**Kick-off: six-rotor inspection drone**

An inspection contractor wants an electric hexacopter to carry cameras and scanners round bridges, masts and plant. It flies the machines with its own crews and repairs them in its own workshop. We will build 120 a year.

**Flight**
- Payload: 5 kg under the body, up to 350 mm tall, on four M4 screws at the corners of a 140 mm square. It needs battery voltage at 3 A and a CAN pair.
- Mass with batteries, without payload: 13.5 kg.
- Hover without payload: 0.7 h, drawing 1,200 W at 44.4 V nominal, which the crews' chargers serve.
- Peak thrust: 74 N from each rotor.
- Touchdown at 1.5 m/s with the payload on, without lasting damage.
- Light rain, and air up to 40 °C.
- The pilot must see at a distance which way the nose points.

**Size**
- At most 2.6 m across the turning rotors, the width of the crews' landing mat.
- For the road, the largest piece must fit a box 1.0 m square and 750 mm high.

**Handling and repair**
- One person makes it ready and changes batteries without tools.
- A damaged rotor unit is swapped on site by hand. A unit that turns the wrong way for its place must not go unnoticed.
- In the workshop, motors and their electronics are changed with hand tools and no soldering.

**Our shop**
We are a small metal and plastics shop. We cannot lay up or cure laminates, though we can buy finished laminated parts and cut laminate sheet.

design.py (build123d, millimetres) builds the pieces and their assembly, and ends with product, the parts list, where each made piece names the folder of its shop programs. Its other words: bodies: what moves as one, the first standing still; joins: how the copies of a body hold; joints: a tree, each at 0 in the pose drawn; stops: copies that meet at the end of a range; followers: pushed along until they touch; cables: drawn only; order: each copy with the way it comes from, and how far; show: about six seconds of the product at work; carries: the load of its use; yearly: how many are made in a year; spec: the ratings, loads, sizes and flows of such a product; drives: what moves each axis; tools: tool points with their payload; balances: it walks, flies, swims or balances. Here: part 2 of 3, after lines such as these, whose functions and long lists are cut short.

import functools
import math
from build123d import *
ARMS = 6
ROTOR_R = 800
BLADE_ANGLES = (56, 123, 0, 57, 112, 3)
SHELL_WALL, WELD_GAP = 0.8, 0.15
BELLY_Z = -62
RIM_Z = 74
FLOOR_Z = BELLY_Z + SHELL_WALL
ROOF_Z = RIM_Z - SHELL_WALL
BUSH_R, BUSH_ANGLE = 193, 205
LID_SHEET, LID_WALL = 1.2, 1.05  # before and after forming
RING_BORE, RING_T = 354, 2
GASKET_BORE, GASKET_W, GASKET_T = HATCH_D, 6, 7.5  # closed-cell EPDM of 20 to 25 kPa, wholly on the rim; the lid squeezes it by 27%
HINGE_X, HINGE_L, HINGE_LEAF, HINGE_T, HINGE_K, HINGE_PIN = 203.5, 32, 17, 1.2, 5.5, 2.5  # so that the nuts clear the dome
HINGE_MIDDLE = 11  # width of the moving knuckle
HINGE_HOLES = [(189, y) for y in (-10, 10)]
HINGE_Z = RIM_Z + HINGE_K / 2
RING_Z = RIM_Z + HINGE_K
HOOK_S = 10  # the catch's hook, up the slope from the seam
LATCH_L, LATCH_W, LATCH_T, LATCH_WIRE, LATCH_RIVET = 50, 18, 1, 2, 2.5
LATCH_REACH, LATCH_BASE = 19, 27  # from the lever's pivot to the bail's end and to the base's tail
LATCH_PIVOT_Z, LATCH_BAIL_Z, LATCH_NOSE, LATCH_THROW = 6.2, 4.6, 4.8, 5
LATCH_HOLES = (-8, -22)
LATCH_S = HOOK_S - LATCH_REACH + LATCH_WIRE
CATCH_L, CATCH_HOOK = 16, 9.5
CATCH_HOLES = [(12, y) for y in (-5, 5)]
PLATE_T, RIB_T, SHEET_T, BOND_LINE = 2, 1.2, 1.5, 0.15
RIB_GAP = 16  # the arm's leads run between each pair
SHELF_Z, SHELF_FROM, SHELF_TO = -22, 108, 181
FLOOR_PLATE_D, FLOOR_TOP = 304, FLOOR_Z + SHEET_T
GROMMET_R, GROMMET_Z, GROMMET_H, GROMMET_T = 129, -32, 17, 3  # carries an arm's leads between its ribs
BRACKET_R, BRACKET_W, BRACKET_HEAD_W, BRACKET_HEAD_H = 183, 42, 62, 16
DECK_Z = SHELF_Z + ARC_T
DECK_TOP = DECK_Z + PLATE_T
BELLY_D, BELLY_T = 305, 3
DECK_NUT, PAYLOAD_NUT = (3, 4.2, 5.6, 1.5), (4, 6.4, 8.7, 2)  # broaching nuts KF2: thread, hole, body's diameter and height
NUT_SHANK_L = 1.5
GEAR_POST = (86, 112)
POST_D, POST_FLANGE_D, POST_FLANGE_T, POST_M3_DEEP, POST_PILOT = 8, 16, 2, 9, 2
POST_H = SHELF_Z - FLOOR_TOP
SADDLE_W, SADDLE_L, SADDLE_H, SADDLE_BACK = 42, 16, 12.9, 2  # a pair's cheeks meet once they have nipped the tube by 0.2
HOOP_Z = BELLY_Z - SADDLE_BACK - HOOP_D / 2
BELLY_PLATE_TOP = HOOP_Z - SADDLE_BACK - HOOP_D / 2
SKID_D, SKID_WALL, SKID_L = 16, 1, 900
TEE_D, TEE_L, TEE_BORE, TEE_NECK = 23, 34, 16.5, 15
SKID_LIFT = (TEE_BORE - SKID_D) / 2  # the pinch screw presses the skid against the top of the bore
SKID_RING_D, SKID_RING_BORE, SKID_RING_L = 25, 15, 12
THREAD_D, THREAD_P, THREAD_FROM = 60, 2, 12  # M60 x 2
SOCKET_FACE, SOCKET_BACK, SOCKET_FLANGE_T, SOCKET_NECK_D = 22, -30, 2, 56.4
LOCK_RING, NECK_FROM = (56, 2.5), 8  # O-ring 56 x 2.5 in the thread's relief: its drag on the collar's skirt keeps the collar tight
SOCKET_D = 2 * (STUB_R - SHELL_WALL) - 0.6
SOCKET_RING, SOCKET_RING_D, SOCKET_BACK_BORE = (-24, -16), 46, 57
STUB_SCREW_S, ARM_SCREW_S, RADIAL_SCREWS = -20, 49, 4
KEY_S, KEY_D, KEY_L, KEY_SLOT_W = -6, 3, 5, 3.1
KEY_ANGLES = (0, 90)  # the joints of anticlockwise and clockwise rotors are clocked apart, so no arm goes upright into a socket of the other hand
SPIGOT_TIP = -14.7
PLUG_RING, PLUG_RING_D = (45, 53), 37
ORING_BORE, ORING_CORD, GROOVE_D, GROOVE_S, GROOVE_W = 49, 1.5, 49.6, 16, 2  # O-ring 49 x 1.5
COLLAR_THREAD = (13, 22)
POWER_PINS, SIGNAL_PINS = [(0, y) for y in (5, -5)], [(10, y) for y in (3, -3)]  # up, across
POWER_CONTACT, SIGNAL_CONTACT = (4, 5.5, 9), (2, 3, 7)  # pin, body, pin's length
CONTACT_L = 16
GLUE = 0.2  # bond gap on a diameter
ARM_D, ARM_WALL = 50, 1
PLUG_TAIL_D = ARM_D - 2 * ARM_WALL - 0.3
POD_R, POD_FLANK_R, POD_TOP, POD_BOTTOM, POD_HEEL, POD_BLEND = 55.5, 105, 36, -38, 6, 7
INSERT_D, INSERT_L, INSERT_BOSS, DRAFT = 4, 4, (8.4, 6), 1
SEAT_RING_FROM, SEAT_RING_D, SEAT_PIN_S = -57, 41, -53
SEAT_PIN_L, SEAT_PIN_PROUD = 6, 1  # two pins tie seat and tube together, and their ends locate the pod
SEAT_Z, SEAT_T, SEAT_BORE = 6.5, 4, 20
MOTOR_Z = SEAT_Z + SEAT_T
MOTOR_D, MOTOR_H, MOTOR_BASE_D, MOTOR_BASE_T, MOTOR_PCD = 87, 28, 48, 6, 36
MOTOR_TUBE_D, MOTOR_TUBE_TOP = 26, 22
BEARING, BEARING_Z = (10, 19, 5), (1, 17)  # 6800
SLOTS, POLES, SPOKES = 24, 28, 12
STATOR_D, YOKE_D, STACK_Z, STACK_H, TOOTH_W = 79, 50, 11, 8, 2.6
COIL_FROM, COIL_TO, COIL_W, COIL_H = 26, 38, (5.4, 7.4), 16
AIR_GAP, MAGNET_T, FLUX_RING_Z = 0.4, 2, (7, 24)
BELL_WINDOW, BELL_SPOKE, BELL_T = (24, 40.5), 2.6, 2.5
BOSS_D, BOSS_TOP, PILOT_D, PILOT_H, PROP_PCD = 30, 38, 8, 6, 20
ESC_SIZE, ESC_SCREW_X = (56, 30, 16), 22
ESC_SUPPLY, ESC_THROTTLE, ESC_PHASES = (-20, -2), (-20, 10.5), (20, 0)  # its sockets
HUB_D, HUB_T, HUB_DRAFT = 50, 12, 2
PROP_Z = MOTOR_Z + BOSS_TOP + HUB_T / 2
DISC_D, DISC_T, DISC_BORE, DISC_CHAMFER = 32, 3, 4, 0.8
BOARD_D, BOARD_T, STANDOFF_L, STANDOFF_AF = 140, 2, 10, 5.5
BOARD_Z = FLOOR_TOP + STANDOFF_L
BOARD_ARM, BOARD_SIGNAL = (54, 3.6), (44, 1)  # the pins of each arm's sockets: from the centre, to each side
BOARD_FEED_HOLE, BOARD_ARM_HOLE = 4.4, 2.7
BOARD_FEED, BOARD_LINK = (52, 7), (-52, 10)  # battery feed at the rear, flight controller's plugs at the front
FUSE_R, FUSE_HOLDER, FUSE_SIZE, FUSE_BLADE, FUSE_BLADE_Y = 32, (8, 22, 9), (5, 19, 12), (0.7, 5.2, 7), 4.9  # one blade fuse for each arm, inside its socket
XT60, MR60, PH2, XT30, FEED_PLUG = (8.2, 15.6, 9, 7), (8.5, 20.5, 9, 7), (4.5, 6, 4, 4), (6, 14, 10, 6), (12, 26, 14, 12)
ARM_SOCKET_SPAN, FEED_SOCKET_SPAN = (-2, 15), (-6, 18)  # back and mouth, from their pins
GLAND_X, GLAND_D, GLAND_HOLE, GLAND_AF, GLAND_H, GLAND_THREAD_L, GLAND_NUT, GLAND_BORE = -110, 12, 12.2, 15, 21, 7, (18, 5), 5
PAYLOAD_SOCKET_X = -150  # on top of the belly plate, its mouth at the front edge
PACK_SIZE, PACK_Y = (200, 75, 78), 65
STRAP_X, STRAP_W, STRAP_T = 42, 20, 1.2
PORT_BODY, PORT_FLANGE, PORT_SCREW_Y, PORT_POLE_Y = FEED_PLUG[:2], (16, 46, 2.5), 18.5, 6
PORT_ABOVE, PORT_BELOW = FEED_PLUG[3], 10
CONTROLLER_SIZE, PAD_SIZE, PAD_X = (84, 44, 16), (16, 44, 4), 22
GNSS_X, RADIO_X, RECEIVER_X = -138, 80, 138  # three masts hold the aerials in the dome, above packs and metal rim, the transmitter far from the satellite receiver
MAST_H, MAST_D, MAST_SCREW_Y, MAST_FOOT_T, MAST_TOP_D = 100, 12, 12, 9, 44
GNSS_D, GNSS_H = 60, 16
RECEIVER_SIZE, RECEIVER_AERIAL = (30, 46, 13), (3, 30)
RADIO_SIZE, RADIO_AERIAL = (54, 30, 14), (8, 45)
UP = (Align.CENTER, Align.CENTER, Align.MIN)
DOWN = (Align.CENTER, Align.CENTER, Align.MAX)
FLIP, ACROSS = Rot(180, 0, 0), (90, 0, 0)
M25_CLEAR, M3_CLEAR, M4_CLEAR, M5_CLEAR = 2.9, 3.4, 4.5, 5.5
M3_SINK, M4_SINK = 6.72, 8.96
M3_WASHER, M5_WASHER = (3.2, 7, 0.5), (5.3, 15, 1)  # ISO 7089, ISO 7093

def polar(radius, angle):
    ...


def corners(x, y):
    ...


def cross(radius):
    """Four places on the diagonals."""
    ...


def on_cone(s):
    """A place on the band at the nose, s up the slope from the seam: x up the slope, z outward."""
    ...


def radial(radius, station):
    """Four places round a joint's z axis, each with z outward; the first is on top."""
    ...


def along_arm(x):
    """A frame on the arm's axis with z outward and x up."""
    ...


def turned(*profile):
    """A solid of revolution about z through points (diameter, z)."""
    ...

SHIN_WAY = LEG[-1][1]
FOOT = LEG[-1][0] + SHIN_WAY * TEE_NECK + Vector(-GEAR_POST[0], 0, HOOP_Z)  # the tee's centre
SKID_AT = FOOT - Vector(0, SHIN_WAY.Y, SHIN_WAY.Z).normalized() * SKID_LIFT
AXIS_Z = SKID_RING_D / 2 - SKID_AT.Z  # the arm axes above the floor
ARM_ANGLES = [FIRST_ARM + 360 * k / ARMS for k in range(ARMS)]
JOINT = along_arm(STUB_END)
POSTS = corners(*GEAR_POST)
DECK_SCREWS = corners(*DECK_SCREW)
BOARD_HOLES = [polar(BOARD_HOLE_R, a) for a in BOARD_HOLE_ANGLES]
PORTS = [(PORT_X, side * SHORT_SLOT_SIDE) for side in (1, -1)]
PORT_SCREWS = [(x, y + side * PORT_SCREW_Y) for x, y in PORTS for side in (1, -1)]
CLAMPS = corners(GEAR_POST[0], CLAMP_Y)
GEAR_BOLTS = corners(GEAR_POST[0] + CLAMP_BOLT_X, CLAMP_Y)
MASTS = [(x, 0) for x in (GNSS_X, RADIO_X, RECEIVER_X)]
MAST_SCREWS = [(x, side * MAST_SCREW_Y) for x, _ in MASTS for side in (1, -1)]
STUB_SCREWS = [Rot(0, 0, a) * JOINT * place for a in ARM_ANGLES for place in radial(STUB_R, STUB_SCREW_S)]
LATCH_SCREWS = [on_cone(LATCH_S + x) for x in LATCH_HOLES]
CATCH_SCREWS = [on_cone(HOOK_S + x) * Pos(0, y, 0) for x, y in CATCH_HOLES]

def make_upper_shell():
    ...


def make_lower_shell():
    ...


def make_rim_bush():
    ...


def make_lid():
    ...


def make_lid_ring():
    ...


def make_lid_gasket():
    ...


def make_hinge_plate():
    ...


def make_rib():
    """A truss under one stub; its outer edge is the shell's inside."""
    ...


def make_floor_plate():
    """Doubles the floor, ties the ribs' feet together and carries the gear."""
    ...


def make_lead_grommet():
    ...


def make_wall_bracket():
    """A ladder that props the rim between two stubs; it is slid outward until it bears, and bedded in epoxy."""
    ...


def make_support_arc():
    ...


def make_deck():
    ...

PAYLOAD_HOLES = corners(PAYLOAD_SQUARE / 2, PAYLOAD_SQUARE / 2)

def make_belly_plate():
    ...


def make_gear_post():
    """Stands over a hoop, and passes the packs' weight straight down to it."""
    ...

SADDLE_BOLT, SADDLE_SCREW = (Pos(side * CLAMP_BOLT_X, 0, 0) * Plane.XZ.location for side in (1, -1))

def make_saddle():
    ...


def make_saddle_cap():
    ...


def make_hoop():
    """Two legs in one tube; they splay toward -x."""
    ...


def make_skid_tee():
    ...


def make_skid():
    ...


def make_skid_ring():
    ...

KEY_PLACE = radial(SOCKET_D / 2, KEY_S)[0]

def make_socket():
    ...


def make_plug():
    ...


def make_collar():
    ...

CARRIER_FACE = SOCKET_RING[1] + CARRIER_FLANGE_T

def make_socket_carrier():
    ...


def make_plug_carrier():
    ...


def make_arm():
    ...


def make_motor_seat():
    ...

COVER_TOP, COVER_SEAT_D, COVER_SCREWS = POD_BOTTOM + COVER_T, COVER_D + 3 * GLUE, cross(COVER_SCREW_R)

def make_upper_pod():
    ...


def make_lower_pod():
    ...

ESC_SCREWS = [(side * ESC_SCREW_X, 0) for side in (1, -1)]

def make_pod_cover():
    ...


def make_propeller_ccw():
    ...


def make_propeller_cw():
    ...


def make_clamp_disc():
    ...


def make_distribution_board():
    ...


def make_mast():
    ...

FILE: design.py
def make_damping_pad():
    with BuildPart() as pad:
        with BuildSketch():
            RectangleRounded(*PAD_SIZE[:2], 2)
        extrude(amount=PAD_SIZE[2])
    return pad.part


# ======== Bought units


def make_motor_base():
    bore, outside, wide = BEARING
    with BuildPart() as base:
        add(turned((outside, 0), (MOTOR_BASE_D, 0), (MOTOR_BASE_D, MOTOR_BASE_T), (MOTOR_TUBE_D, MOTOR_BASE_T), (MOTOR_TUBE_D, MOTOR_TUBE_TOP), (outside, MOTOR_TUBE_TOP),
                   (outside, BEARING_Z[1]), (outside - 2, BEARING_Z[1]), (outside - 2, BEARING_Z[0] + wide), (outside, BEARING_Z[0] + wide)))
        with Locations(cross(MOTOR_PCD / 2)):
            Hole(4 / 2, MOTOR_BASE_T)
    return base.part


def make_motor_bearing():
    bore, outside, wide = BEARING
    return turned((bore, 0), (bore + 2.6, 0), (bore + 2.6, 0.4), (outside - 2.6, 0.4), (outside - 2.6, 0), (outside, 0),
                  (outside, wide), (outside - 2.6, wide), (outside - 2.6, wide - 0.4), (bore + 2.6, wide - 0.4), (bore + 2.6, wide), (bore, wide))


@functools.cache
def make_motor_stator():
    with BuildPart() as stator:
        with BuildSketch(Plane.XY.offset(STACK_Z)):
            Circle(STATOR_D / 2)
            with PolarLocations(STATOR_D / 2, SLOTS, 180 / SLOTS):
                Rectangle(4, 2, mode=Mode.SUBTRACT)
            Circle(COIL_TO + 0.4, mode=Mode.SUBTRACT)
            with PolarLocations(0, SLOTS):
                Rectangle(COIL_TO + 0.8, TOOTH_W, align=(Align.MIN, Align.CENTER))
            Circle(YOKE_D / 2)
            Circle(MOTOR_TUBE_D / 2, mode=Mode.SUBTRACT)
        extrude(amount=STACK_H)
    return stator.part


COIL_Z = STACK_Z + STACK_H / 2 - COIL_H / 2


def make_motor_windings():
    with BuildPart() as coil:
        for x, wide in zip((COIL_FROM, COIL_TO), COIL_W):
            with BuildSketch(Plane.YZ.offset(x)), Locations((0, COIL_Z + COIL_H / 2)):
                RectangleRounded(wide, COIL_H, 2.4)
        loft()
        with Locations((0, 0, STACK_Z)):
            Box(STATOR_D, TOOTH_W, STACK_H, align=UP, mode=Mode.SUBTRACT)
    with BuildPart() as windings:
        add(turned((2 * COIL_FROM + 2, COIL_Z - 0.5), (2 * COIL_TO - 4, COIL_Z - 0.5), (2 * COIL_TO - 4, COIL_Z + 1), (2 * COIL_FROM + 2, COIL_Z + 1)))  # the links between coils
        with PolarLocations(0, SLOTS):
            add(coil.part)
    return windings.part


def make_motor_magnet_ring():
    face = STATOR_D / 2 + AIR_GAP
    with BuildPart() as ring:
        add(turned((2 * (face + MAGNET_T), FLUX_RING_Z[0]), (MOTOR_D, FLUX_RING_Z[0]), (MOTOR_D, FLUX_RING_Z[1]), (2 * (face + MAGNET_T), FLUX_RING_Z[1])))
        with Locations((0, 0, STACK_Z - 1)), PolarLocations(face, POLES):
            Box(MAGNET_T + 0.2, 7, STACK_H + 2, align=(Align.MIN, Align.CENTER, Align.MIN))
    return ring.part


def make_motor_bell():
    shaft, under = BEARING[0] - 0.01, MOTOR_H - BELL_T
    with BuildPart() as bell:
        add(turned((0, 0), (shaft + 2.5, 0), (shaft + 2.5, BEARING_Z[0]), (shaft, BEARING_Z[0]), (shaft, MOTOR_TUBE_TOP), (shaft + 2.5, MOTOR_TUBE_TOP), (shaft + 2.5, under),
                   (MOTOR_D - 5, under), (MOTOR_D - 5, FLUX_RING_Z[1]), (MOTOR_D, FLUX_RING_Z[1]), (MOTOR_D, MOTOR_H - 1), (MOTOR_D - 2, MOTOR_H),
                   (BOSS_D + 8, MOTOR_H), (BOSS_D, MOTOR_H + 3), (BOSS_D, BOSS_TOP), (PILOT_D - 0.05, BOSS_TOP), (PILOT_D - 0.05, BOSS_TOP + PILOT_H - 0.5),
                   (PILOT_D - 1, BOSS_TOP + PILOT_H), (0, BOSS_TOP + PILOT_H)))
        with BuildSketch(Plane.XY.offset(under)):
            Circle(BELL_WINDOW[1])
            Circle(BELL_WINDOW[0], mode=Mode.SUBTRACT)
            with PolarLocations(MOTOR_D / 4, SPOKES):
                Rectangle(MOTOR_D / 2, BELL_SPOKE, mode=Mode.SUBTRACT)
        extrude(amount=BELL_T, mode=Mode.SUBTRACT)
        with Locations([(x, y, BOSS_TOP) for x, y in cross(PROP_PCD / 2)]):
            Hole(3 / 2, 8)
    return bell.part


def case(size, corner):
    with BuildPart() as part:
        with BuildSketch():
            RectangleRounded(*size[:2], corner)
        extrude(amount=size[2])
        chamfer(part.edges().group_by(Axis.Z)[-1], corner / 3)
    return part.part


def keyed_nose(size, play):
    """The D outline that lets a plug in one way only."""
    thick, wide = size[:2]
    with BuildSketch() as nose:
        Rectangle(0.75 * thick - play, wide - thick / 3 - play)
        chamfer(nose.vertices().group_by(Axis.Y)[0], thick / 5)
    return nose.sketch


def keyed_plug(size):
    """Its grip stands on z = 0, its nose points down."""
    thick, _, _, nose = size
    with BuildPart() as plug:
        add(case(size, thick / 4))
        with BuildSketch():
            add(keyed_nose(size, -0.04))
        extrude(amount=0.5 - nose)
    return plug.part


def lying_socket(size, back, mouth, pins_y=0, hole=0):
    """It lies on z = 0 with its mouth toward +x; two pins at x = 0 go through holes of the board."""
    thick, wide, _, nose = size
    with BuildPart() as socket:
        with Locations((back, 0, 0)):
            Box(mouth - back, wide, thick, align=(Align.MIN, Align.CENTER, Align.MIN))
        with BuildSketch(Plane(socket_mouth(size, mouth))):
            add(keyed_nose(size, 0))
        extrude(amount=-nose, mode=Mode.SUBTRACT)
        if hole:
            with GridLocations(0, 2 * pins_y, 1, 2):
                Cylinder((hole - GLUE) / 2, BOARD_T + 1, align=DOWN)
    return socket.part


def make_fuse_holder():
    """It stands on the board; its two pins go through."""
    with BuildPart() as holder:
        Box(*FUSE_HOLDER, align=UP)
        with Locations((0, 0, FUSE_HOLDER[2])), GridLocations(0, 2 * FUSE_BLADE_Y, 1, 2):
            Box(*FUSE_BLADE, align=DOWN, mode=Mode.SUBTRACT)
        with GridLocations(0, 2 * FUSE_BLADE_Y, 1, 2):
            Cylinder((BOARD_ARM_HOLE - GLUE) / 2, BOARD_T + 1, align=DOWN)
    return holder.part


def make_arm_fuse():
    """Its body stands on z = 0, its blades point down."""
    thick, wide, long = FUSE_BLADE
    with BuildPart() as fuse:
        Box(*FUSE_SIZE, align=UP)
        with GridLocations(0, 2 * FUSE_BLADE_Y, 1, 2):
            Box(thick + 0.04, wide + 0.04, long - 0.5, align=DOWN)
    return fuse.part


def socket_mouth(size, x):
    return Pos(0, 0, size[0] / 2) * along_arm(x)


ESC_SOCKETS = ((XT60, ESC_SUPPLY), (PH2, ESC_THROTTLE), (MR60, ESC_PHASES))


def make_speed_controller():
    with BuildPart() as unit:
        add(case(ESC_SIZE, 3))
        with Locations((0, 0, ESC_SIZE[2])), GridLocations(0, 4, 1, 6):  # cooling fins
            Box(26, 2, 6, mode=Mode.SUBTRACT)
        for size, place in ESC_SOCKETS:
            with BuildSketch(Plane.XY.offset(ESC_SIZE[2])), Locations(place):
                add(keyed_nose(size, 0))
            extrude(amount=-size[3], mode=Mode.SUBTRACT)
        with Locations(ESC_SCREWS):
            Hole(3 / 2, 6)
    return unit.part


def hexagon(flats, high):
    with BuildPart() as part:
        with BuildSketch():
            RegularPolygon(flats / 2, 6, major_radius=False)
        extrude(amount=high)
    return part.part


def make_cable_gland():
    """Body, seals and dome nut as one, tightened on the lead."""
    with BuildPart() as gland:
        add(turned((0, -GLAND_THREAD_L), (GLAND_D - 1.4, -GLAND_THREAD_L), (GLAND_D, 0.7 - GLAND_THREAD_L), (GLAND_D, 0), (GLAND_AF - 0.6, 0), (GLAND_AF - 0.6, 0.8 * GLAND_H),
                   (0.6 * GLAND_AF, GLAND_H), (0, GLAND_H)))
        for z, high in ((0, 5), (6, 7.5)):
            with Locations((0, 0, z)):
                add(hexagon(GLAND_AF, high))
        Hole(GLAND_BORE / 2)
    return gland.part


def make_gland_nut():
    with BuildPart() as nut:
        add(hexagon(*GLAND_NUT))
        Hole(GLAND_D / 2)
    return nut.part


def contact_socket(pin, body, long):
    return turned((0, -CONTACT_L), (body, -CONTACT_L), (body, 0), (pin + 0.4, 0), (pin, -0.4), (pin, -long - 1), (0, -long - 1))


def contact_pin(pin, body, long):
    return turned((0, -long), (pin - 1, -long), (pin, 0.8 - long), (pin, 0), (body, 0), (body, CONTACT_L), (0, CONTACT_L))


def make_pack():
    with BuildPart() as pack:
        Box(*PACK_SIZE, align=UP)
        fillet(pack.edges().filter_by(Axis.X), 4)
    return pack.part


def make_strap():
    """A loop round one pack and the deck under it."""
    high = PACK_SIZE[2] + PLATE_T
    with BuildPart() as strap:
        with BuildSketch(Plane.YZ), Locations((0, high / 2)):
            RectangleRounded(PACK_SIZE[1] + 0.4 + 2 * STRAP_T, high + 2 * STRAP_T, 0.4 + STRAP_T)
            RectangleRounded(PACK_SIZE[1] + 0.4, high, 0.4, mode=Mode.SUBTRACT)
        extrude(amount=STRAP_W / 2, both=True)
        with Locations((0, 0, high + STRAP_T)):  # the hook-and-loop overlap
            Box(STRAP_W, PACK_SIZE[1] - 15, STRAP_T, align=UP)
    return strap.part


def make_battery_socket():
    with BuildPart() as socket:
        with BuildSketch(Plane.XY.offset(-PORT_BELOW)):
            RectangleRounded(*PORT_BODY, 3)
        extrude(amount=PORT_BELOW + PORT_ABOVE)
        with BuildSketch():
            RectangleRounded(*PORT_FLANGE[:2], 4)
            with GridLocations(0, 2 * PORT_SCREW_Y, 1, 2):
                Circle(M3_CLEAR / 2, mode=Mode.SUBTRACT)
        extrude(amount=PORT_FLANGE[2])
        with BuildSketch(Plane.XY.offset(PORT_ABOVE)):
            add(keyed_nose(FEED_PLUG, 0))
        extrude(amount=-PORT_ABOVE, mode=Mode.SUBTRACT)
    return socket.part


def make_flight_controller():
    with BuildPart() as unit:
        add(case(CONTROLLER_SIZE, 5))
        with Locations((0, 0, CONTROLLER_SIZE[2])), GridLocations(18, 22, 4, 2):  # its plugs' sockets
            Box(5, 13, 6, mode=Mode.SUBTRACT)
    return unit.part


def make_satellite_receiver():
    with BuildPart() as unit:
        Cylinder(GNSS_D / 2, GNSS_H, align=UP)
        fillet(unit.edges().group_by(Axis.Z)[-1], 7)
    return unit.part


def make_control_receiver():
    """Two aerials in a V, for diversity."""
    with BuildPart() as unit:
        add(case(RECEIVER_SIZE, 3))
        with Locations([Pos(-RECEIVER_SIZE[0] / 4, side * RECEIVER_SIZE[1] / 4, RECEIVER_SIZE[2] - 2) * Rot(-side * 45, 0, 0) for side in (1, -1)]):
            Cylinder(RECEIVER_AERIAL[0] / 2, RECEIVER_AERIAL[1], align=UP)
    return unit.part


def make_data_radio():
    with BuildPart() as unit:
        add(case(RADIO_SIZE, 3))
        with Locations((RADIO_AERIAL[0] - RADIO_SIZE[0] / 2, 0, RADIO_SIZE[2])):
            Cylinder(RADIO_AERIAL[0] / 2, RADIO_AERIAL[1], align=UP)
    return unit.part


def make_hinge_fixed_leaf():
    """The pin runs along y through the origin; drawn shut."""
    r = HINGE_K / 2
    with BuildPart() as leaf:
        with Locations((0, 0, -r)):
            Box(HINGE_LEAF, HINGE_L, HINGE_T, align=(Align.MAX, Align.CENTER, Align.MIN))
        Cylinder(r, HINGE_L, rotation=(90, 0, 0))
        Box(HINGE_K + 0.4, HINGE_MIDDLE, 2 * HINGE_K, mode=Mode.SUBTRACT)
        Cylinder(HINGE_PIN / 2, HINGE_L, rotation=(90, 0, 0), mode=Mode.SUBTRACT)
        with Locations([(x - HINGE_X, y) for x, y in HINGE_HOLES]):
            Hole(M25_CLEAR / 2)
    return leaf.part


def make_hinge_moving_leaf():
    r = HINGE_K / 2
    with BuildPart() as leaf:
        with Locations((-r - 0.2, 0, r)):
            Box(HINGE_LEAF - r - 0.2, HINGE_L, HINGE_T, align=(Align.MAX, Align.CENTER, Align.MAX))
        with Locations((0, 0, r)):
            Box(HINGE_K, HINGE_MIDDLE - 0.2, HINGE_T, align=(Align.MAX, Align.CENTER, Align.MAX))
        Cylinder(r, HINGE_MIDDLE - 0.2, rotation=(90, 0, 0))
        Cylinder(HINGE_PIN / 2 + 0.03, HINGE_L, rotation=(90, 0, 0), mode=Mode.SUBTRACT)
        with Locations([(x - HINGE_X, y) for x, y in HINGE_HOLES]):
            Hole(M25_CLEAR / 2)
    return leaf.part


def make_hinge_pin():
    return turned((0, -HINGE_L), (HINGE_PIN - 0.6, -HINGE_L), (HINGE_PIN, 0.5 - HINGE_L), (HINGE_PIN, 0), (4, 0), (4, 1), (0, 1))


LEVER_W = LATCH_W - 2 * LATCH_WIRE - 2


def make_latch_base():
    wide, ear = LEVER_W - 2 * LATCH_T - 0.3, LATCH_NOSE - LATCH_T - 0.3
    with BuildPart() as base:
        with Locations((ear, 0, 0)):
            Box(LATCH_BASE + ear, wide, LATCH_T, align=(Align.MAX, Align.CENTER, Align.MIN))
        fillet(base.edges().filter_by(Axis.Z).group_by(Axis.X)[0], wide / 3)
        with BuildSketch(Plane.XZ):  # two ears carry the pivot
            with Locations((0, LATCH_PIVOT_Z)):
                Circle(ear)
            Rectangle(2 * ear, LATCH_PIVOT_Z, align=(Align.CENTER, Align.MIN))
        extrude(amount=wide / 2, both=True)
        with Locations((0, 0, LATCH_T)):
            Box(3 * ear, wide - 2 * LATCH_T, LATCH_L, align=UP, mode=Mode.SUBTRACT)
        with Locations([(x, 0) for x in LATCH_HOLES]):
            Hole(3.2 / 2)
        with Locations((0, 0, LATCH_PIVOT_Z)):
            Cylinder(LATCH_RIVET / 2, LEVER_W + 1.4, rotation=ACROSS)
            with GridLocations(0, LEVER_W + 0.8, 1, 2):
                Cylinder(LATCH_RIVET * 0.8, 0.6, rotation=ACROSS)
    return base.part


def make_latch_lever():
    top, tail = LATCH_PIVOT_Z + LATCH_NOSE, LATCH_REACH - LATCH_L
    with BuildPart() as lever:
        with BuildSketch(Plane.XZ):
            for at, r in (((0, LATCH_PIVOT_Z), LATCH_NOSE), ((-LATCH_THROW, LATCH_BAIL_Z), LATCH_WIRE / 2 + LATCH_T), ((0.72 * tail, top - LATCH_T), LATCH_T)):
                with Locations(at):
                    Circle(r)
            make_hull()
        extrude(amount=LEVER_W / 2, both=True)
        with Locations((0, 0, top - LATCH_T)):
            Box(4 * LATCH_L, LEVER_W - 2 * LATCH_T, LATCH_L, align=DOWN, mode=Mode.SUBTRACT)
        with Locations((LATCH_L / 2, 0, top)):
            Box(LATCH_L, LEVER_W - 2 * LATCH_T, 4 * LATCH_T, mode=Mode.SUBTRACT)
        with BuildSketch(Plane.XZ):  # finger tab
            Polygon((0.7 * tail, top - LATCH_T), (0.85 * tail, top - LATCH_T), (tail, top + LATCH_T), (tail, top + 2 * LATCH_T), (0.85 * tail, top), (0.7 * tail, top), align=None)
        extrude(amount=LEVER_W / 2, both=True)
        fillet(lever.edges().filter_by(Axis.Z).group_by(Axis.X)[0], LEVER_W / 7)
        for at, d in (((0, 0, LATCH_PIVOT_Z), LATCH_RIVET), ((-LATCH_THROW, 0, LATCH_BAIL_Z), LATCH_WIRE)):
            with Locations(at):
                Cylinder(d / 2 + 0.05, 2 * LEVER_W, rotation=ACROSS, mode=Mode.SUBTRACT)
    return lever.part


def make_latch_bail():
    y, back, front = (LATCH_W - LATCH_WIRE) / 2, -LATCH_THROW - LATCH_WIRE / 2, LATCH_REACH - LATCH_WIRE / 2
    inner = LEVER_W / 2 - LATCH_T
    with BuildPart() as bail:
        with BuildLine(Plane.XY.offset(LATCH_BAIL_Z)) as path:
            FilletPolyline((back, -y), (front, -y), (front, y), (back, y), radius=1.3 * LATCH_WIRE)
        with BuildSketch(Plane((back, -y, LATCH_BAIL_Z), z_dir=(1, 0, 0))):
            Circle(LATCH_WIRE / 2)
        sweep(path=path.wire())
        with Locations([(-LATCH_THROW, side * (inner + y) / 2, LATCH_BAIL_Z) for side in (1, -1)]):  # its ends turn in through the lever
            Cylinder(LATCH_WIRE / 2 - 0.02, y - inner, rotation=ACROSS)
    return bail.part


def make_catch_plate():
    top = LATCH_BAIL_Z + 0.75 * LATCH_WIRE
    with BuildPart() as plate:
        with Locations((0.2, 0, 0)):
            Box(CATCH_L, LATCH_W, LATCH_T, align=(Align.MIN, Align.CENTER, Align.MIN))
        fillet(plate.edges().filter_by(Axis.Z), 1.5 * LATCH_T)
        with BuildSketch(Plane.XZ):  # the hook
            with Locations((LATCH_WIRE, top)):
                Circle(LATCH_WIRE + LATCH_T)
                Circle(LATCH_WIRE, mode=Mode.SUBTRACT)
                Rectangle(LATCH_W, LATCH_W, align=(Align.MAX, Align.MIN), mode=Mode.INTERSECT)
            Rectangle(LATCH_T, top, align=(Align.MAX, Align.MIN))
            Rectangle(LATCH_T, LATCH_T, align=(Align.MIN, Align.MIN))
        extrude(amount=CATCH_HOOK / 2, both=True)
        with Locations(CATCH_HOLES):
            Hole(3.2 / 2)
    return plate.part


def make_skid_plug():
    bore = SKID_D - 2 * SKID_WALL
    ribs = [point for z in (-10, -7.5, -5, -2.5) for point in ((bore - 2.4, z), (bore + 0.5, z + 0.4), (bore + 0.5, z + 0.9), (bore - 2.4, z + 0.9))]  # they bend back in the tube
    with BuildPart() as plug:
        add(turned((0, 0), (bore - 4.8, 0), (bore - 4.8, -11), (bore - 2.4, -11), *ribs, (bore - 2.4, 0), (SKID_D, 0), (SKID_D, 3), (0, 3)))
        fillet(plug.edges().group_by(Axis.Z)[-1], 1.2)
    return plug.part


# ======== Standard parts

SCREW_HEADS = {  # standard and thread: head's diameter, height, key
    ("ISO7380", 2.5): (4.7, 1.4, 1.5), ("ISO7380", 3): (5.7, 1.65, 2), ("ISO4762", 4): (7, 4, 3), ("ISO4762", 5): (8.5, 5, 4),
    ("ISO10642", 3): (M3_SINK, 1.86, 2), ("ISO10642", 4): (M4_SINK, 2.48, 2.5), ("ISO4026", 3): (3, 0, 1.5), ("TAPPING", 2.9): (5.5, 2.4, 2)}


def screw(standard, d, length):
    head, high, key = SCREW_HEADS[standard, d]
    outline = {"ISO7380": [(d, 0), (head, 0), (head, 0.15 * high), (0.8 * head, 0.65 * high), (0.5 * head, high)],
               "ISO4762": [(d, 0), (head, 0), (head, 0.9 * high), (0.9 * head, high)],
               "TAPPING": [(d, 0), (head, 0), (head, 0.55 * high), (0.65 * head, high)],
               "ISO10642": [(d, -high), (head, 0)], "ISO4026": [(d, 0)]}[standard]
    top = outline[-1][1]
    with BuildPart() as part:
        add(turned((0, -length), (0.77 * d, -length), (d, 0.12 * d - length), *outline, (0, top)))
        with BuildSketch(Plane.XY.offset(top)):
            RegularPolygon(key / 2, 6, major_radius=False)
        extrude(amount=-0.55 * key, mode=Mode.SUBTRACT)
    return part.part


def lock_nut(d, flats, high, collar):
    """A lock nut, with the collar of its nylon insert."""
    with BuildPart() as part:
        with BuildSketch():
            RegularPolygon(flats / 2, 6, major_radius=False)
        extrude(amount=high)
        Cylinder(0.47 * flats, high + collar, align=UP)
        Hole(d / 2)
    return part.part


def make_standoff():
    """Tapped through."""
    with BuildPart() as part:
        Cylinder(0.59 * STANDOFF_AF, STANDOFF_L, align=UP)
        chamfer(part.edges().filter_by(GeomType.CIRCLE), 0.08 * STANDOFF_AF)
        with BuildSketch():
            RegularPolygon(STANDOFF_AF / 2, 6, major_radius=False, rotation=30)
        extrude(amount=STANDOFF_L, mode=Mode.INTERSECT)
        Hole(3 / 2)
    return part.part


def pin(d, length):
    return turned((0, 0), (0.8 * d, 0), (d, 0.1 * d), (d, length - 0.1 * d), (0.8 * d, length), (0, length))


def washer(bore, outside, thick):
    return turned((bore, 0), (outside, 0), (outside, thick), (bore, thick))


def broaching_nut(d, hole, body, high):
    """Its knurled shank cuts its own way into the laminate; the knurl is drawn plain."""
    return turned((d, -NUT_SHANK_L), (hole + 0.04, -NUT_SHANK_L), (hole + 0.04, 0), (body, 0), (body, high), (d, high))


def o_ring(bore, cord):
    with BuildPart() as ring:
        Torus((bore + cord) / 2, cord / 2)
    return ring.part


# ======== Places

BODY = Pos(0, 0, AXIS_Z)
SIDES = [BODY * Rot(0, 0, a) for a in (0, 180)]
ARM_FRAMES = [BODY * Rot(0, 0, a) for a in ARM_ANGLES]
TUBES = [arm * JOINT for arm in ARM_FRAMES]
JOINTS = [tube * Rot(0, 0, KEY_ANGLES[k % 2]) for k, tube in enumerate(TUBES)]
PODS = [arm * Pos(ROTOR_R, 0, 0) for arm in ARM_FRAMES]
SEATS = [place * along_arm(0) for place in PODS]
ESCS = [place * Pos(0, 0, COVER_TOP) for place in PODS]
MOTORS = [place * Pos(0, 0, MOTOR_Z) for place in PODS]
SPINS = [Rot(0, 0, blade_angle - a) for blade_angle, a in zip(BLADE_ANGLES, ARM_ANGLES)]
BELLS = [place * spin for place, spin in zip(MOTORS, SPINS)]
HUBS = [place * Pos(0, 0, PROP_Z) * spin for place, spin in zip(PODS, SPINS)]
HINGE = BODY * Pos(HINGE_X, 0, HINGE_Z)
LATCH = BODY * on_cone(LATCH_S)
UNDER_LATCH = [BODY * place * Pos(0, 0, -SHELL_WALL) * FLIP for place in LATCH_SCREWS]
UNDER_CATCH = [BODY * place * Pos(0, 0, -LID_WALL - 0.05) * FLIP for place in CATCH_SCREWS]
ON_WASHER = Pos(0, 0, M3_WASHER[2])
ARM_SCREWS = [tube * place for tube in TUBES for place in radial(ARM_D / 2, ARM_SCREW_S)]
SEAT_PIN_HEADS = [seat * place for seat in SEATS for place in radial(ARM_D / 2 + SEAT_PIN_PROUD, SEAT_PIN_S)[1::2]]
SADDLES, SADDLE_CAPS = [[BODY * Plane((x, y, z), x_dir=(x, 0, 0), z_dir=(0, way * x, 0)).location for x, y in CLAMPS] for z, way in ((BELLY_Z, 1), (BELLY_PLATE_TOP, -1))]
FEET = [(fore, side) for side in (1, -1) for fore in (1, -1)]
TEES = [BODY * Plane((fore * FOOT.X, side * FOOT.Y, FOOT.Z), x_dir=(fore, 0, 0), z_dir=Vector(fore, 0, 0).cross(Vector(0, -side * SHIN_WAY.Y, -SHIN_WAY.Z))).location for fore, side in FEET]
SKIDS = [BODY * Pos(0, side * SKID_AT.Y, SKID_AT.Z) * Rot(0, 90, 0) for side in (1, -1)]
DECK = BODY * Pos(0, 0, DECK_TOP)
BOARD_TOP = BOARD_Z + BOARD_T
ARM_SOCKETS = [frame * Pos(BOARD_ARM[0], 0, BOARD_TOP) for frame in ARM_FRAMES]
FUSES = [frame * Pos(FUSE_R, 0, BOARD_TOP) for frame in ARM_FRAMES]
FEED_SOCKET = BODY * Pos(BOARD_FEED[0], 0, BOARD_TOP)
PAYLOAD_SOCKET_L = XT30[2] + XT30[3]


def spread(frame, points, z=0):
    return [frame * Pos(x, y, z) for x, y in points]


if __name__ == "__main__":
    rib, bracket, arc, post, saddle, cap, hoop, tee = make_rib(), make_wall_bracket(), make_support_arc(), make_gear_post(), make_saddle(), make_saddle_cap(), make_hoop(), make_skid_tee()
    skid, skid_ring, skid_plug, grommet, mast = make_skid(), make_skid_ring(), make_skid_plug(), make_lead_grommet(), make_mast()
    socket, plug, collar, socket_carrier, plug_carrier = make_socket(), make_plug(), make_collar(), make_socket_carrier(), make_plug_carrier()
    power_socket, power_pin, signal_socket, signal_pin = contact_socket(*POWER_CONTACT), contact_pin(*POWER_CONTACT), contact_socket(*SIGNAL_CONTACT), contact_pin(*SIGNAL_CONTACT)
    arm, upper_pod, lower_pod, seat, seat_pin, cover = make_arm(), make_upper_pod(), make_lower_pod(), make_motor_seat(), pin(KEY_D, SEAT_PIN_L), make_pod_cover()
    esc, disc, ccw, cw = make_speed_controller(), make_clamp_disc(), make_propeller_ccw(), make_propeller_cw()
    base, bearing, stator, windings, magnets, bell = make_motor_base(), make_motor_bearing(), make_motor_stator(), make_motor_windings(), make_motor_magnet_ring(), make_motor_bell()
    pack, strap, battery_socket, pad = make_pack(), make_strap(), make_battery_socket(), make_damping_pad()
    battery_plug, feed_plug, arm_plug, controller_plug, throttle_plug, phase_plug = (keyed_plug(size) for size in (FEED_PLUG, FEED_PLUG, XT60, XT60, PH2, MR60))

    arm_socket = lying_socket(XT60, *ARM_SOCKET_SPAN, BOARD_ARM[1], BOARD_ARM_HOLE)
    fuse_holder, arm_fuse = make_fuse_holder(), make_arm_fuse()
    m25x6, m25x8, m3x6, m3x8, m3x10, m3x20 = *(screw("ISO7380", 2.5, length) for length in (6, 8)), *(screw("ISO7380", 3, length) for length in (6, 8, 10, 20))
    m4x10, m5x45, sunk, sunk_m4 = screw("ISO4762", 4, 10), screw("ISO4762", 5, 45), screw("ISO10642", 3, 10), screw("ISO10642", 4, 20)
    grub, tapping, insert = screw("ISO4026", 3, 4), screw("TAPPING", 2.9, 9.5), turned((3, -INSERT_L), (INSERT_D, -INSERT_L), (INSERT_D, 0), (3, 0))
    m25_nut, m3_nut, m5_nut, key = lock_nut(2.5, 5, 2, 0.75), lock_nut(3, 5.5, 2.4, 1.6), lock_nut(5, 8, 4.7, 1.5), pin(KEY_D, KEY_L)
    m3_washer, m5_washer, deck_nut, payload_nut = washer(*M3_WASHER), washer(*M5_WASHER), broaching_nut(*DECK_NUT), broaching_nut(*PAYLOAD_NUT)
    standoff, seal, lock_ring = make_standoff(), o_ring(ORING_BORE, ORING_CORD), o_ring(*LOCK_RING)
    assembly = Compound(children=[
        BODY * make_lower_shell(),  # Lower shell-1
        BODY * make_upper_shell(),  # Upper shell-1
        BODY * Pos(0, 0, FLOOR_Z) * make_floor_plate(),  # Floor plate-1
        BODY * Pos(*polar(BUSH_R, BUSH_ANGLE), RIM_Z) * make_rim_bush(),  # Rim bush-1
        *[frame * Plane.XZ.offset(y).location * rib for frame in ARM_FRAMES for y in (RIB_GAP / 2, -RIB_GAP / 2 - RIB_T)],  # Rib
        *[frame * Pos(GROMMET_R - GROMMET_T / 2, 0, GROMMET_Z) * Plane.YZ.location * grommet for frame in ARM_FRAMES],  # Lead grommet
        *[frame * Rot(0, 0, 180 / ARMS) * Plane.YZ.offset(BRACKET_R).location * bracket for frame in ARM_FRAMES],  # Wall bracket
        *[place * post for place in spread(BODY, POSTS, FLOOR_TOP)],  # Gear post
        *[side * Pos(0, 0, SHELF_Z) * arc for side in SIDES],  # Support arc
        *[place * sunk for place in spread(BODY, POSTS, DECK_Z)],  # Arc screw
        *[place * FLIP * deck_nut for place in spread(BODY, DECK_SCREWS, SHELF_Z)],  # Deck nut
        BODY * Pos(0, 0, DECK_Z) * make_deck(),  # Deck-1
        *[place * m3x8 for place in spread(DECK, DECK_SCREWS)],  # Deck screw
        BODY * make_lid(),  # Lid-1
        BODY * Pos(0, 0, RING_Z) * make_lid_ring(),  # Lid ring-1
        BODY * Pos(0, 0, RING_Z - GASKET_T) * make_lid_gasket(),  # Lid gasket-1
        HINGE * make_hinge_fixed_leaf(),  # Hinge fixed leaf-1
        HINGE * make_hinge_moving_leaf(),  # Hinge moving leaf-1
        HINGE * Plane.XZ.offset(HINGE_L / 2).location * make_hinge_pin(),  # Hinge pin-1
        BODY * Pos(0, 0, ROOF_Z - SHEET_T) * make_hinge_plate(),  # Hinge plate-1
        *[place * m25x8 for place in spread(BODY, HINGE_HOLES, RIM_Z + HINGE_T)],  # Rim screw
        *[place * FLIP * m25x6 for place in spread(BODY, HINGE_HOLES, RING_Z - HINGE_T)],  # Hinge screw
        *[place * FLIP * m25_nut for place in spread(BODY, HINGE_HOLES, ROOF_Z - SHEET_T)],  # Hinge nut
        *[place * m25_nut for place in spread(BODY, HINGE_HOLES, RING_Z + RING_T)],  # Hinge nut
        LATCH * make_latch_base(),  # Latch base-1
        LATCH * make_latch_lever(),  # Latch lever-1
        LATCH * make_latch_bail(),  # Latch bail-1
        BODY * on_cone(HOOK_S) * make_catch_plate(),  # Catch plate-1
        *[BODY * place * Pos(0, 0, LATCH_T) * m3x8 for place in LATCH_SCREWS],  # Latch screw
        *[BODY * place * Pos(0, 0, LATCH_T) * m3x8 for place in CATCH_SCREWS],  # Catch screw
        *[place * m3_washer for place in UNDER_LATCH],  # Latch washer
        *[place * m3_washer for place in UNDER_CATCH],  # Catch washer
        *[place * ON_WASHER * m3_nut for place in UNDER_LATCH],  # Latch nut
        *[place * ON_WASHER * Rot(0, 0, 30) * m3_nut for place in UNDER_CATCH],  # Catch nut
        *[place * m5x45 for place in spread(BODY, GEAR_BOLTS, FLOOR_TOP)],  # Gear bolt
        *[place * saddle for place in SADDLES],  # Saddle
        *[place * cap for place in SADDLE_CAPS],  # Saddle cap
        *[place * SADDLE_SCREW * sunk_m4 for place in SADDLE_CAPS],  # Saddle screw
        *[side * Pos(-GEAR_POST[0], 0, HOOP_Z) * hoop for side in SIDES],  # Hoop
        BODY * Pos(0, 0, BELLY_PLATE_TOP - BELLY_T) * make_belly_plate(),  # Belly plate-1
        *[place * payload_nut for place in spread(BODY, PAYLOAD_HOLES, BELLY_PLATE_TOP)],  # Payload nut
        *[place * FLIP * m5_washer for place in spread(BODY, GEAR_BOLTS, BELLY_PLATE_TOP - BELLY_T)],  # Gear washer
        *[place * FLIP * m5_nut for place in spread(BODY, GEAR_BOLTS, BELLY_PLATE_TOP - BELLY_T - M5_WASHER[2])],  # Gear nut
        *[place * tee for place in TEES],  # Skid tee
        *[place * Plane.XZ.offset(SKID_D / 2 - SKID_LIFT + 4).location * grub for place in TEES],  # Pinch screw
        *[place * Pos(0, SKID_LIFT, 0) * Plane.YZ.offset(-TEE_L / 2 - SKID_RING_L).location * skid_ring for place in TEES],  # Skid ring
        *[place * skid for place in SKIDS],  # Skid
        *[place * Rot(end, 0, 0) * Pos(0, 0, SKID_L / 2) * skid_plug for place in SKIDS for end in (180, 0)],  # Skid plug
        *[joint * socket for joint in JOINTS],  # Socket
        *[joint * KEY_PLACE * Pos(0, 0, -KEY_L) * key for joint in JOINTS],  # Key
        *[joint * socket_carrier for joint in JOINTS],  # Socket carrier
        *[place * power_socket for joint in JOINTS for place in spread(joint, POWER_PINS, CARRIER_FACE)],  # Power socket
        *[place * signal_socket for joint in JOINTS for place in spread(joint, SIGNAL_PINS, CARRIER_FACE)],  # Signal socket
        *[BODY * place * m3x10 for place in STUB_SCREWS],  # Stub screw
        *[joint * plug for joint in JOINTS],  # Plug
        *[joint * plug_carrier for joint in JOINTS],  # Plug carrier
        *[place * power_pin for joint in JOINTS for place in spread(joint, POWER_PINS, SPIGOT_TIP)],  # Power pin
        *[place * signal_pin for joint in JOINTS for place in spread(joint, SIGNAL_PINS, SPIGOT_TIP)],  # Signal pin
        *[joint * Pos(0, 0, GROOVE_S + GROOVE_W / 2) * seal for joint in JOINTS],  # O-ring
        *[joint * Pos(0, 0, (NECK_FROM + THREAD_FROM) / 2) * lock_ring for joint in JOINTS],  # Lock ring
        *[joint * collar for joint in JOINTS],  # Collar
        *[place * m3x6 for place in ARM_SCREWS],  # Arm screw
        *[place * arm for place in TUBES[:2]],  # Red arm
        *[place * arm for place in TUBES[2:]],  # White arm
        *[place * seat for place in SEATS],  # Motor seat
        *[place * Pos(0, 0, -SEAT_PIN_L) * seat_pin for place in SEAT_PIN_HEADS],  # Seat pin
        *[place * upper_pod for place in PODS[:2]],  # Red upper pod
        *[place * upper_pod for place in PODS[2:]],  # White upper pod
        *[place * lower_pod for place in PODS[:2]],  # Red lower pod
        *[place * lower_pod for place in PODS[2:]],  # White lower pod
        *[place * FLIP * insert for frame in PODS for place in spread(frame, COVER_SCREWS, COVER_TOP)],  # Pod insert
        *[place * Pos(0, 0, POD_BOTTOM) * cover for place in PODS],  # Pod cover
        *[place * FLIP * m3x6 for frame in PODS for place in spread(frame, COVER_SCREWS, POD_BOTTOM)],  # Pod screw
        *[place * esc for place in ESCS],  # Speed controller
        *[place * FLIP * m3x6 for frame in PODS for place in spread(frame, ESC_SCREWS, POD_BOTTOM)],  # Controller screw
        *[place * Pos(*ESC_SUPPLY, ESC_SIZE[2]) * controller_plug for place in ESCS],  # Controller plug
        *[place * Pos(*ESC_THROTTLE, ESC_SIZE[2]) * throttle_plug for place in ESCS],  # Throttle plug
        *[place * Pos(*ESC_PHASES, ESC_SIZE[2]) * phase_plug for place in ESCS],  # Phase plug
        *[place * base for place in MOTORS],  # Motor base
        *[place * Pos(0, 0, z) * bearing for place in MOTORS for z in BEARING_Z],  # Motor bearing
        *[place * stator for place in MOTORS],  # Motor stator
        *[place * windings for place in MOTORS],  # Motor windings
        *[place * magnets for place in BELLS],  # Motor magnet ring
        *[place * bell for place in BELLS],  # Motor bell
        *[place * FLIP * m4x10 for frame in PODS for place in spread(frame, cross(MOTOR_PCD / 2), SEAT_Z)],  # Motor screw
        *[place * ccw for place in HUBS[0::2]],  # Propeller CCW
        *[place * cw for place in HUBS[1::2]],  # Propeller CW
        *[place * Pos(0, 0, HUB_T / 2) * disc for place in HUBS],  # Clamp disc
        *[place * m3x20 for hub in HUBS for place in spread(hub, cross(PROP_PCD / 2), HUB_T / 2 + DISC_T)],  # Propeller screw
        *[place * standoff for place in spread(BODY, BOARD_HOLES, FLOOR_TOP)],  # Standoff
        BODY * Pos(0, 0, BOARD_Z) * make_distribution_board(),  # Distribution board-1
        *[place * FLIP * m3x6 for place in spread(BODY, BOARD_HOLES, BELLY_Z)],  # Board screw
        *[place * m3x6 for place in spread(BODY, BOARD_HOLES, BOARD_TOP)],  # Board screw
        *[place * arm_socket for place in ARM_SOCKETS],  # Arm socket
        *[place * socket_mouth(XT60, ARM_SOCKET_SPAN[1]) * arm_plug for place in ARM_SOCKETS],  # Arm plug
        *[place * fuse_holder for place in FUSES],  # Fuse holder
        *[place * Pos(0, 0, FUSE_HOLDER[2]) * arm_fuse for place in FUSES],  # Arm fuse
        FEED_SOCKET * lying_socket(FEED_PLUG, *FEED_SOCKET_SPAN, BOARD_FEED[1], BOARD_FEED_HOLE),  # Feed socket-1
        FEED_SOCKET * socket_mouth(FEED_PLUG, FEED_SOCKET_SPAN[1]) * feed_plug,  # Feed plug-1
        BODY * Pos(GLAND_X, 0, FLOOR_Z) * make_cable_gland(),  # Cable gland-1
        BODY * Pos(GLAND_X, 0, BELLY_Z) * FLIP * make_gland_nut(),  # Gland nut-1
        SIDES[1] * Pos(-PAYLOAD_SOCKET_X, 0, BELLY_PLATE_TOP) * lying_socket(XT30, -PAYLOAD_SOCKET_L, 0),  # Payload socket-1
        *[DECK * Pos(0, side * PACK_Y, 0) * pack for side in (1, -1)],  # Battery pack
        *[place * strap for place in spread(DECK, corners(STRAP_X, PACK_Y + 0.1), -PLATE_T)],  # Battery strap
        *[place * battery_socket for place in spread(DECK, PORTS)],  # Battery socket
        *[place * battery_plug for place in spread(DECK, PORTS, PORT_ABOVE)],  # Battery plug
        *[place * m3x10 for place in spread(DECK, PORT_SCREWS, PORT_FLANGE[2])],  # Socket screw
        *[place * FLIP * m3_nut for place in spread(DECK, PORT_SCREWS, -PLATE_T)],  # Socket nut
        *[DECK * Pos(side * PAD_X, 0, 0) * pad for side in (1, -1)],  # Damping pad
        DECK * Pos(0, 0, PAD_SIZE[2]) * make_flight_controller(),  # Flight controller-1
        *[place * mast for place in spread(DECK, MASTS)],  # Mast
        *[place * FLIP * tapping for place in spread(DECK, MAST_SCREWS, -PLATE_T)],  # Mast screw
        DECK * Pos(GNSS_X, 0, MAST_H) * make_satellite_receiver(),  # Satellite receiver-1
        DECK * Pos(RADIO_X, 0, MAST_H) * make_data_radio(),  # Data radio-1
        DECK * Pos(RECEIVER_X, 0, MAST_H) * make_control_receiver(),  # Control receiver-1
    ])


# ======== The product


def copies(name, count, first=1):
    return [f"{name}-{n}" for n in range(first, first + count)]


def of_arm(name, k, each=1):
    """The copies of a piece that belong to arm k."""
    return copies(name, each, k * each + 1)


def painted(name, k):
    """The tube or a pod's half of arm k, in its colour."""
    return f"Red {name}-{k + 1}" if k < 2 else f"White {name}-{k - 1}"


def propeller_name(k):
    return f"Propeller {'CW' if k % 2 else 'CCW'}-{k // 2 + 1}"


def at(frame, *point):
    return [round(v, 3) for v in (frame * Pos(*point)).position]


def way(frame, *vector):
    return [round(v, 6) for v in ((frame * Pos(*vector)).position - frame.position).normalized()]


def made(folder, material, finish, **more):
    return {"folder": folder, "material": material, "finish": finish, **more}


def unit(name, material, finish, grams, **more):
    return {"bought": name, "material": material, "finish": finish, "grams": grams, **more}


def standard(name, finish="blackened steel"):
    return {"bought": name, "finish": finish}


def thread(d, pitch, start, end, male=False):
    return {"male": male, "d": d, "pitch": pitch, "from": list(start), "to": list(end)}


def radial_threads(d, bore, station):
    return [thread(3, 0.5, at(place, 0, 0, 0), at(place, 0, 0, (bore - d) / 2)) for place in radial(d / 2, station)]


ALUMINIUM, SHEET, STRONG, LAMINATE = "aluminium 6061-T6", "aluminium 5052-H32", "aluminium 7075-T6", "phenolic laminate"
WHITE, RED, BLACK, CARBON = "#f3f1ea paint", "#c8181c paint", "black anodised", "#1b1c1e plastic"
MOTOR = "brushless outrunner motor 8108, 100 KV, 50 V, 30 A, 7.5 kgf with a 29 inch propeller"
PROPELLER = "carbon propeller 29 x 9.5, two blades, balanced, 8 bore and four M3 on a 20 circle"
GLAND = "nylon cable gland M12 x 1.5 with its seals, for a 5 mm lead, IP68"
HINGE_UNIT = "brass butt hinge 32 x 34 x 1.2 with a knock-out pin"
LATCH_UNIT = "toggle latch 50 x 18, wire bail, zinc steel, 300 N"

PIECES = {
    "Lower shell": made("lower_shell", SHEET, WHITE),
    "Upper shell": made("upper_shell", SHEET, WHITE),
    "Floor plate": made("floor_plate", SHEET, BLACK),
    "Hinge plate": made("hinge_plate", SHEET, "aluminium"),
    "Rim bush": made("rim_bush", "brass C360", "brass"),
    "Rib": made("rib", SHEET, BLACK),
    "Lead grommet": made("lead_grommet", "rubber EPDM", "black rubber"),
    "Wall bracket": made("wall_bracket", SHEET, "aluminium"),
    "Gear post": made("gear_post", ALUMINIUM, BLACK, threads=[thread(3, 0.5, (0, 0, POST_H), (0, 0, POST_H - POST_M3_DEEP))]),
    "Support arc": made("support_arc", LAMINATE, CARBON),
    "Deck": made("deck", LAMINATE, CARBON),
    "Lid": made("lid", "PC", WHITE),
    "Lid ring": made("lid_ring", LAMINATE, "#8fae9c plastic"),
    "Lid gasket": made("lid_gasket", "foam", "grey foam"),
    "Saddle": made("saddle", ALUMINIUM, BLACK, threads=[thread(4, 0.7, at(SADDLE_SCREW, 0, 0, 0), at(SADDLE_SCREW, 0, 0, -SADDLE_H))]),
    "Saddle cap": made("saddle_cap", ALUMINIUM, BLACK),
    "Hoop": made("hoop", STRONG, "#17191b paint"),
    "Belly plate": made("belly_plate", "G10 laminate", CARBON),
    "Skid tee": made("skid_tee", "aluminium A356", "aluminium"),
    "Skid ring": made("skid_ring", "rubber EPDM", "black rubber"),
    "Skid": made("skid", STRONG, BLACK),
    "Socket": made("socket", ALUMINIUM, BLACK, threads=[thread(THREAD_D, THREAD_P, (0, 0, SOCKET_FACE), (0, 0, THREAD_FROM), True), *radial_threads(SOCKET_D, SOCKET_RING_D, STUB_SCREW_S)]),
    "Socket carrier": made("socket_carrier", "PA12", "dark grey plastic"),
    "Plug": made("plug", ALUMINIUM, BLACK, threads=radial_threads(PLUG_TAIL_D, PLUG_RING_D, ARM_SCREW_S)),
    "Plug carrier": made("plug_carrier", "PA12", "dark grey plastic"),
    "Collar": made("collar", ALUMINIUM, BLACK, threads=[thread(THREAD_D, THREAD_P, (0, 0, COLLAR_THREAD[0]), (0, 0, COLLAR_THREAD[1]))]),
    "Red arm": made("arm", ALUMINIUM, RED),
    "White arm": made("arm", ALUMINIUM, WHITE),
    "Red upper pod": made("upper_pod", "ASA", RED),
    "White upper pod": made("upper_pod", "ASA", WHITE),
    "Red lower pod": made("lower_pod", "ASA", RED),
    "White lower pod": made("lower_pod", "ASA", WHITE),
    "Motor seat": made("motor_seat", ALUMINIUM, BLACK),
    "Pod cover": made("pod_cover", SHEET, "grey anodised"),
    "Clamp disc": made("clamp_disc", ALUMINIUM, BLACK),
    "Distribution board": made("distribution_board", "FR4", "blue"),
    "Damping pad": made("damping_pad", "foam", "grey foam"),
    "Mast": made("mast", "PA12", "dark grey plastic"),
    "Propeller CCW": unit(f"{PROPELLER}, anticlockwise", "carbon fibre laminate", "#1d2428 plastic", 100),
    "Propeller CW": unit(f"{PROPELLER}, clockwise", "carbon fibre laminate", "#1d2428 plastic", 100),
    "Motor base": unit(MOTOR, "aluminium 7075", BLACK, 32, threads=[thread(4, 0.7, (x, y, 0), (x, y, MOTOR_BASE_T)) for x, y in cross(MOTOR_PCD / 2)]),
    "Motor bearing": unit(MOTOR, "bearing steel", "steel", 5),
    "Motor stator": unit(MOTOR, "silicon steel", "dark grey paint", 75),
    "Motor windings": unit(MOTOR, "copper", "copper", 58),
    "Motor magnet ring": unit(MOTOR, "steel and neodymium magnets", "blackened steel", 50),
    "Motor bell": unit(MOTOR, "aluminium and steel", BLACK, 45, threads=[thread(3, 0.5, (x, y, BOSS_TOP), (x, y, BOSS_TOP - 8)) for x, y in cross(PROP_PCD / 2)]),
    "Speed controller": unit("sensorless brushless speed controller 60 A, 6S to 14S, potted, isolated PWM input, keyed sockets", "aluminium", BLACK, 55,
                             threads=[thread(3, 0.5, (x, y, 0), (x, y, 6)) for x, y in ESC_SCREWS]),
    "Power socket": unit("gold-plated bullet contact 4 mm, socket, 60 A", "brass", "gold", 1.6),
    "Power pin": unit("gold-plated bullet contact 4 mm, pin, 60 A", "brass", "gold", 2),
    "Signal socket": unit("gold-plated bullet contact 2 mm, socket, 10 A", "brass", "gold", 0.5),
    "Signal pin": unit("gold-plated bullet contact 2 mm, pin, 10 A", "brass", "gold", 0.6),
    "Battery pack": unit("lithium-polymer battery pack 6S, 22.2 V, 22 Ah, 15 C, with protection board and thermistor", "lithium-polymer cells", "#2a4f8f plastic", 2500),
    "Battery strap": unit("hook-and-loop battery strap 20 x 400", "fabric", "black fabric", 7),
    "Battery socket": unit("anti-spark panel socket, two poles, 7 mm contacts, 150 A", "PA6", "yellow plastic", 16),
    "Battery plug": unit("anti-spark battery plug, two poles, 7 mm contacts, 150 A", "PA6", "yellow plastic", 14),
    "Feed socket": unit("right-angle board socket, two poles, 7 mm contacts, 150 A", "PA6 and brass", "yellow plastic", 16),
    "Feed plug": unit("keyed cable plug, two poles, 7 mm contacts, 150 A", "PA6", "yellow plastic", 14),
    "Arm socket": unit("right-angle board socket XT60PW-F, 30 A, 60 A peak", "PA6 and brass", "yellow plastic", 4),
    "Arm plug": unit("keyed cable plug XT60-M, 30 A, 60 A peak", "PA6", "yellow plastic", 3.5),
    "Fuse holder": unit("board holder for a 19 mm blade fuse, 30 A, 80 V", "PA6 and brass", "black plastic", 3),
    "Arm fuse": unit("blade fuse 19 x 5, 30 A, 80 V", "PA6", "#2e8b4a plastic", 1.5),
    "Controller plug": unit("keyed cable plug XT60-F, 30 A, 60 A peak", "PA6", "yellow plastic", 3.5),
    "Phase plug": unit("keyed cable plug MR60, three poles, 30 A, 60 A peak", "PA6", "yellow plastic", 5),
    "Throttle plug": unit("keyed cable plug JST PHR-2, 2 A", "PA6", "white plastic", 0.2),
    "Payload socket": unit("keyed cable socket XT30 (2+2), 15 A and two signal contacts", "PA6", "black plastic", 3),
    "Cable gland": unit(GLAND, "PA6", "black plastic", 3.9, threads=[thread(GLAND_D, 1.5, (0, 0, 0), (0, 0, -GLAND_THREAD_L), True)]),
    "Gland nut": unit("nylon locknut M12 x 1.5 for cable glands", "PA6", "black plastic", 1, threads=[thread(GLAND_D, 1.5, (0, 0, 0), (0, 0, GLAND_NUT[1]))]),
    "Flight controller": unit("flight controller with gyros, accelerometers and barometer, 5 V 2.5 W, two supply inputs, 8 PWM outputs, CAN", "ABS", "dark grey plastic", 50),
    "Satellite receiver": unit("satellite receiver with compass, 5 V 0.8 W", "ABS", "black plastic", 35),
    "Control receiver": unit("16-channel radio control receiver, 2.4 GHz, two aerials, 5 V 0.5 W", "ABS", "black plastic", 17),
    "Data radio": unit("telemetry data radio, 900 MHz, 5 V 4 W", "ABS", "black plastic", 30),
    "Hinge fixed leaf": unit(HINGE_UNIT, "brass", "brass", 9),
    "Hinge moving leaf": unit(HINGE_UNIT, "brass", "brass", 7),
    "Hinge pin": unit(HINGE_UNIT, "brass", "brass", 1.4),
    "Latch base": unit(LATCH_UNIT, "zinc steel", "zinc steel", 3.5),
    "Latch lever": unit(LATCH_UNIT, "zinc steel", "zinc steel", 4.8),
    "Latch bail": unit(LATCH_UNIT, "zinc steel", "zinc steel", 1.7),
    "Catch plate": unit("long keeper for toggle latch 50, 18 x 17, zinc steel", "zinc steel", "zinc steel", 2),
    "Skid plug": unit("tube end plug or cap, plug for tube dia. 16 x 1-2", "polyethylene", "black plastic", 1, flexible=True),
    "Standoff": unit("hexagon standoff M3 x 10, female-female, 5.5 across flats, brass", "brass", "brass", 1.8,
                     threads=[thread(3, 0.5, (0, 0, z), (0, 0, STANDOFF_L / 2)) for z in (0, STANDOFF_L)]),
    "O-ring": standard("ORING 49x1.5", "black rubber"),
    "Lock ring": standard("ORING 56x2.5", "black rubber"),
    "Key": standard("ISO2338 3x5", "steel"),
    "Seat pin": standard("ISO2338 3x6", "steel"),
    "Pod insert": standard("INSERT M3x4", "brass"),
    "Deck nut": unit("knurled broaching nut KF2-M3 for laminate", "steel", "zinc steel", 0.3, threads=[thread(3, 0.5, (0, 0, -NUT_SHANK_L), (0, 0, DECK_NUT[3]))]),
    "Payload nut": unit("knurled broaching nut KF2-M4 for laminate", "steel", "zinc steel", 1, threads=[thread(4, 0.7, (0, 0, -NUT_SHANK_L), (0, 0, PAYLOAD_NUT[3]))]),
    "Gear bolt": standard("ISO4762 M5x45", "stainless steel"),
    "Saddle screw": standard("ISO10642 M4x20", "stainless steel"),
    "Gear washer": unit("large washer ISO7093 M5, 15 x 1, stainless steel", "stainless steel", "stainless steel", 1.2),
    "Gear nut": standard("ISO7040 M5", "stainless steel"),
    "Rim screw": standard("ISO7380 M2.5x8"),
    "Hinge screw": standard("ISO7380 M2.5x6"),
    "Hinge nut": standard("ISO10511 M2.5", "zinc steel"),
    "Arc screw": standard("ISO10642 M3x10"),
    "Pinch screw": standard("ISO4026 M3x4"),
    "Motor screw": standard("ISO4762 M4x10"),
    "Propeller screw": standard("ISO7380 M3x20"),
    "Mast screw": standard("TAPPING 2.9x9.5", "zinc steel"),
    **{name: standard("ISO7380 M3x6") for name in ("Controller screw", "Board screw", "Arm screw", "Pod screw")},
    **{name: standard("ISO7380 M3x8") for name in ("Deck screw", "Latch screw", "Catch screw")},
    **{name: standard("ISO7380 M3x10") for name in ("Stub screw", "Socket screw")},
    **{name: standard("ISO10511 M3", "zinc steel") for name in ("Latch nut", "Catch nut", "Socket nut")},
    **{name: standard("ISO7089 M3", "stainless steel") for name in ("Latch washer", "Catch washer")},
}

EACH_ARM = range(ARMS)
BODIES = {
    "frame": ["Lower shell-1"],
    "lid": ["Lid-1", "Lid ring-1", "Lid gasket-1", "Hinge moving leaf-1", *copies("Hinge screw", 2), *copies("Hinge nut", 2, 3), "Catch plate-1",
            *copies("Catch screw", 2), *copies("Catch washer", 2), *copies("Catch nut", 2)],
    "latch lever": ["Latch lever-1"],
    "latch bail": ["Latch bail-1"],
    **{f"collar {k + 1}": of_arm("Collar", k) for k in EACH_ARM},
    **{f"rotor {k + 1}": [*of_arm("Motor bell", k), *of_arm("Motor magnet ring", k), propeller_name(k), *of_arm("Clamp disc", k), *of_arm("Propeller screw", k, 4)] for k in EACH_ARM},
}

# The shell's halves are clamped on six copper mandrels that size and aim the stubs, butt-welded by TIG, and the bead is dressed flush.
# Structural bonds are toughened epoxy on etched aluminium, with a 4 mm fillet on both sides of ribs and brackets; a jig holds the sockets, and another each arm, while it cures.
# The contacts are potted in their carriers while mated to a master.
SHELLS = ["Lower shell-1", "Upper shell-1"]
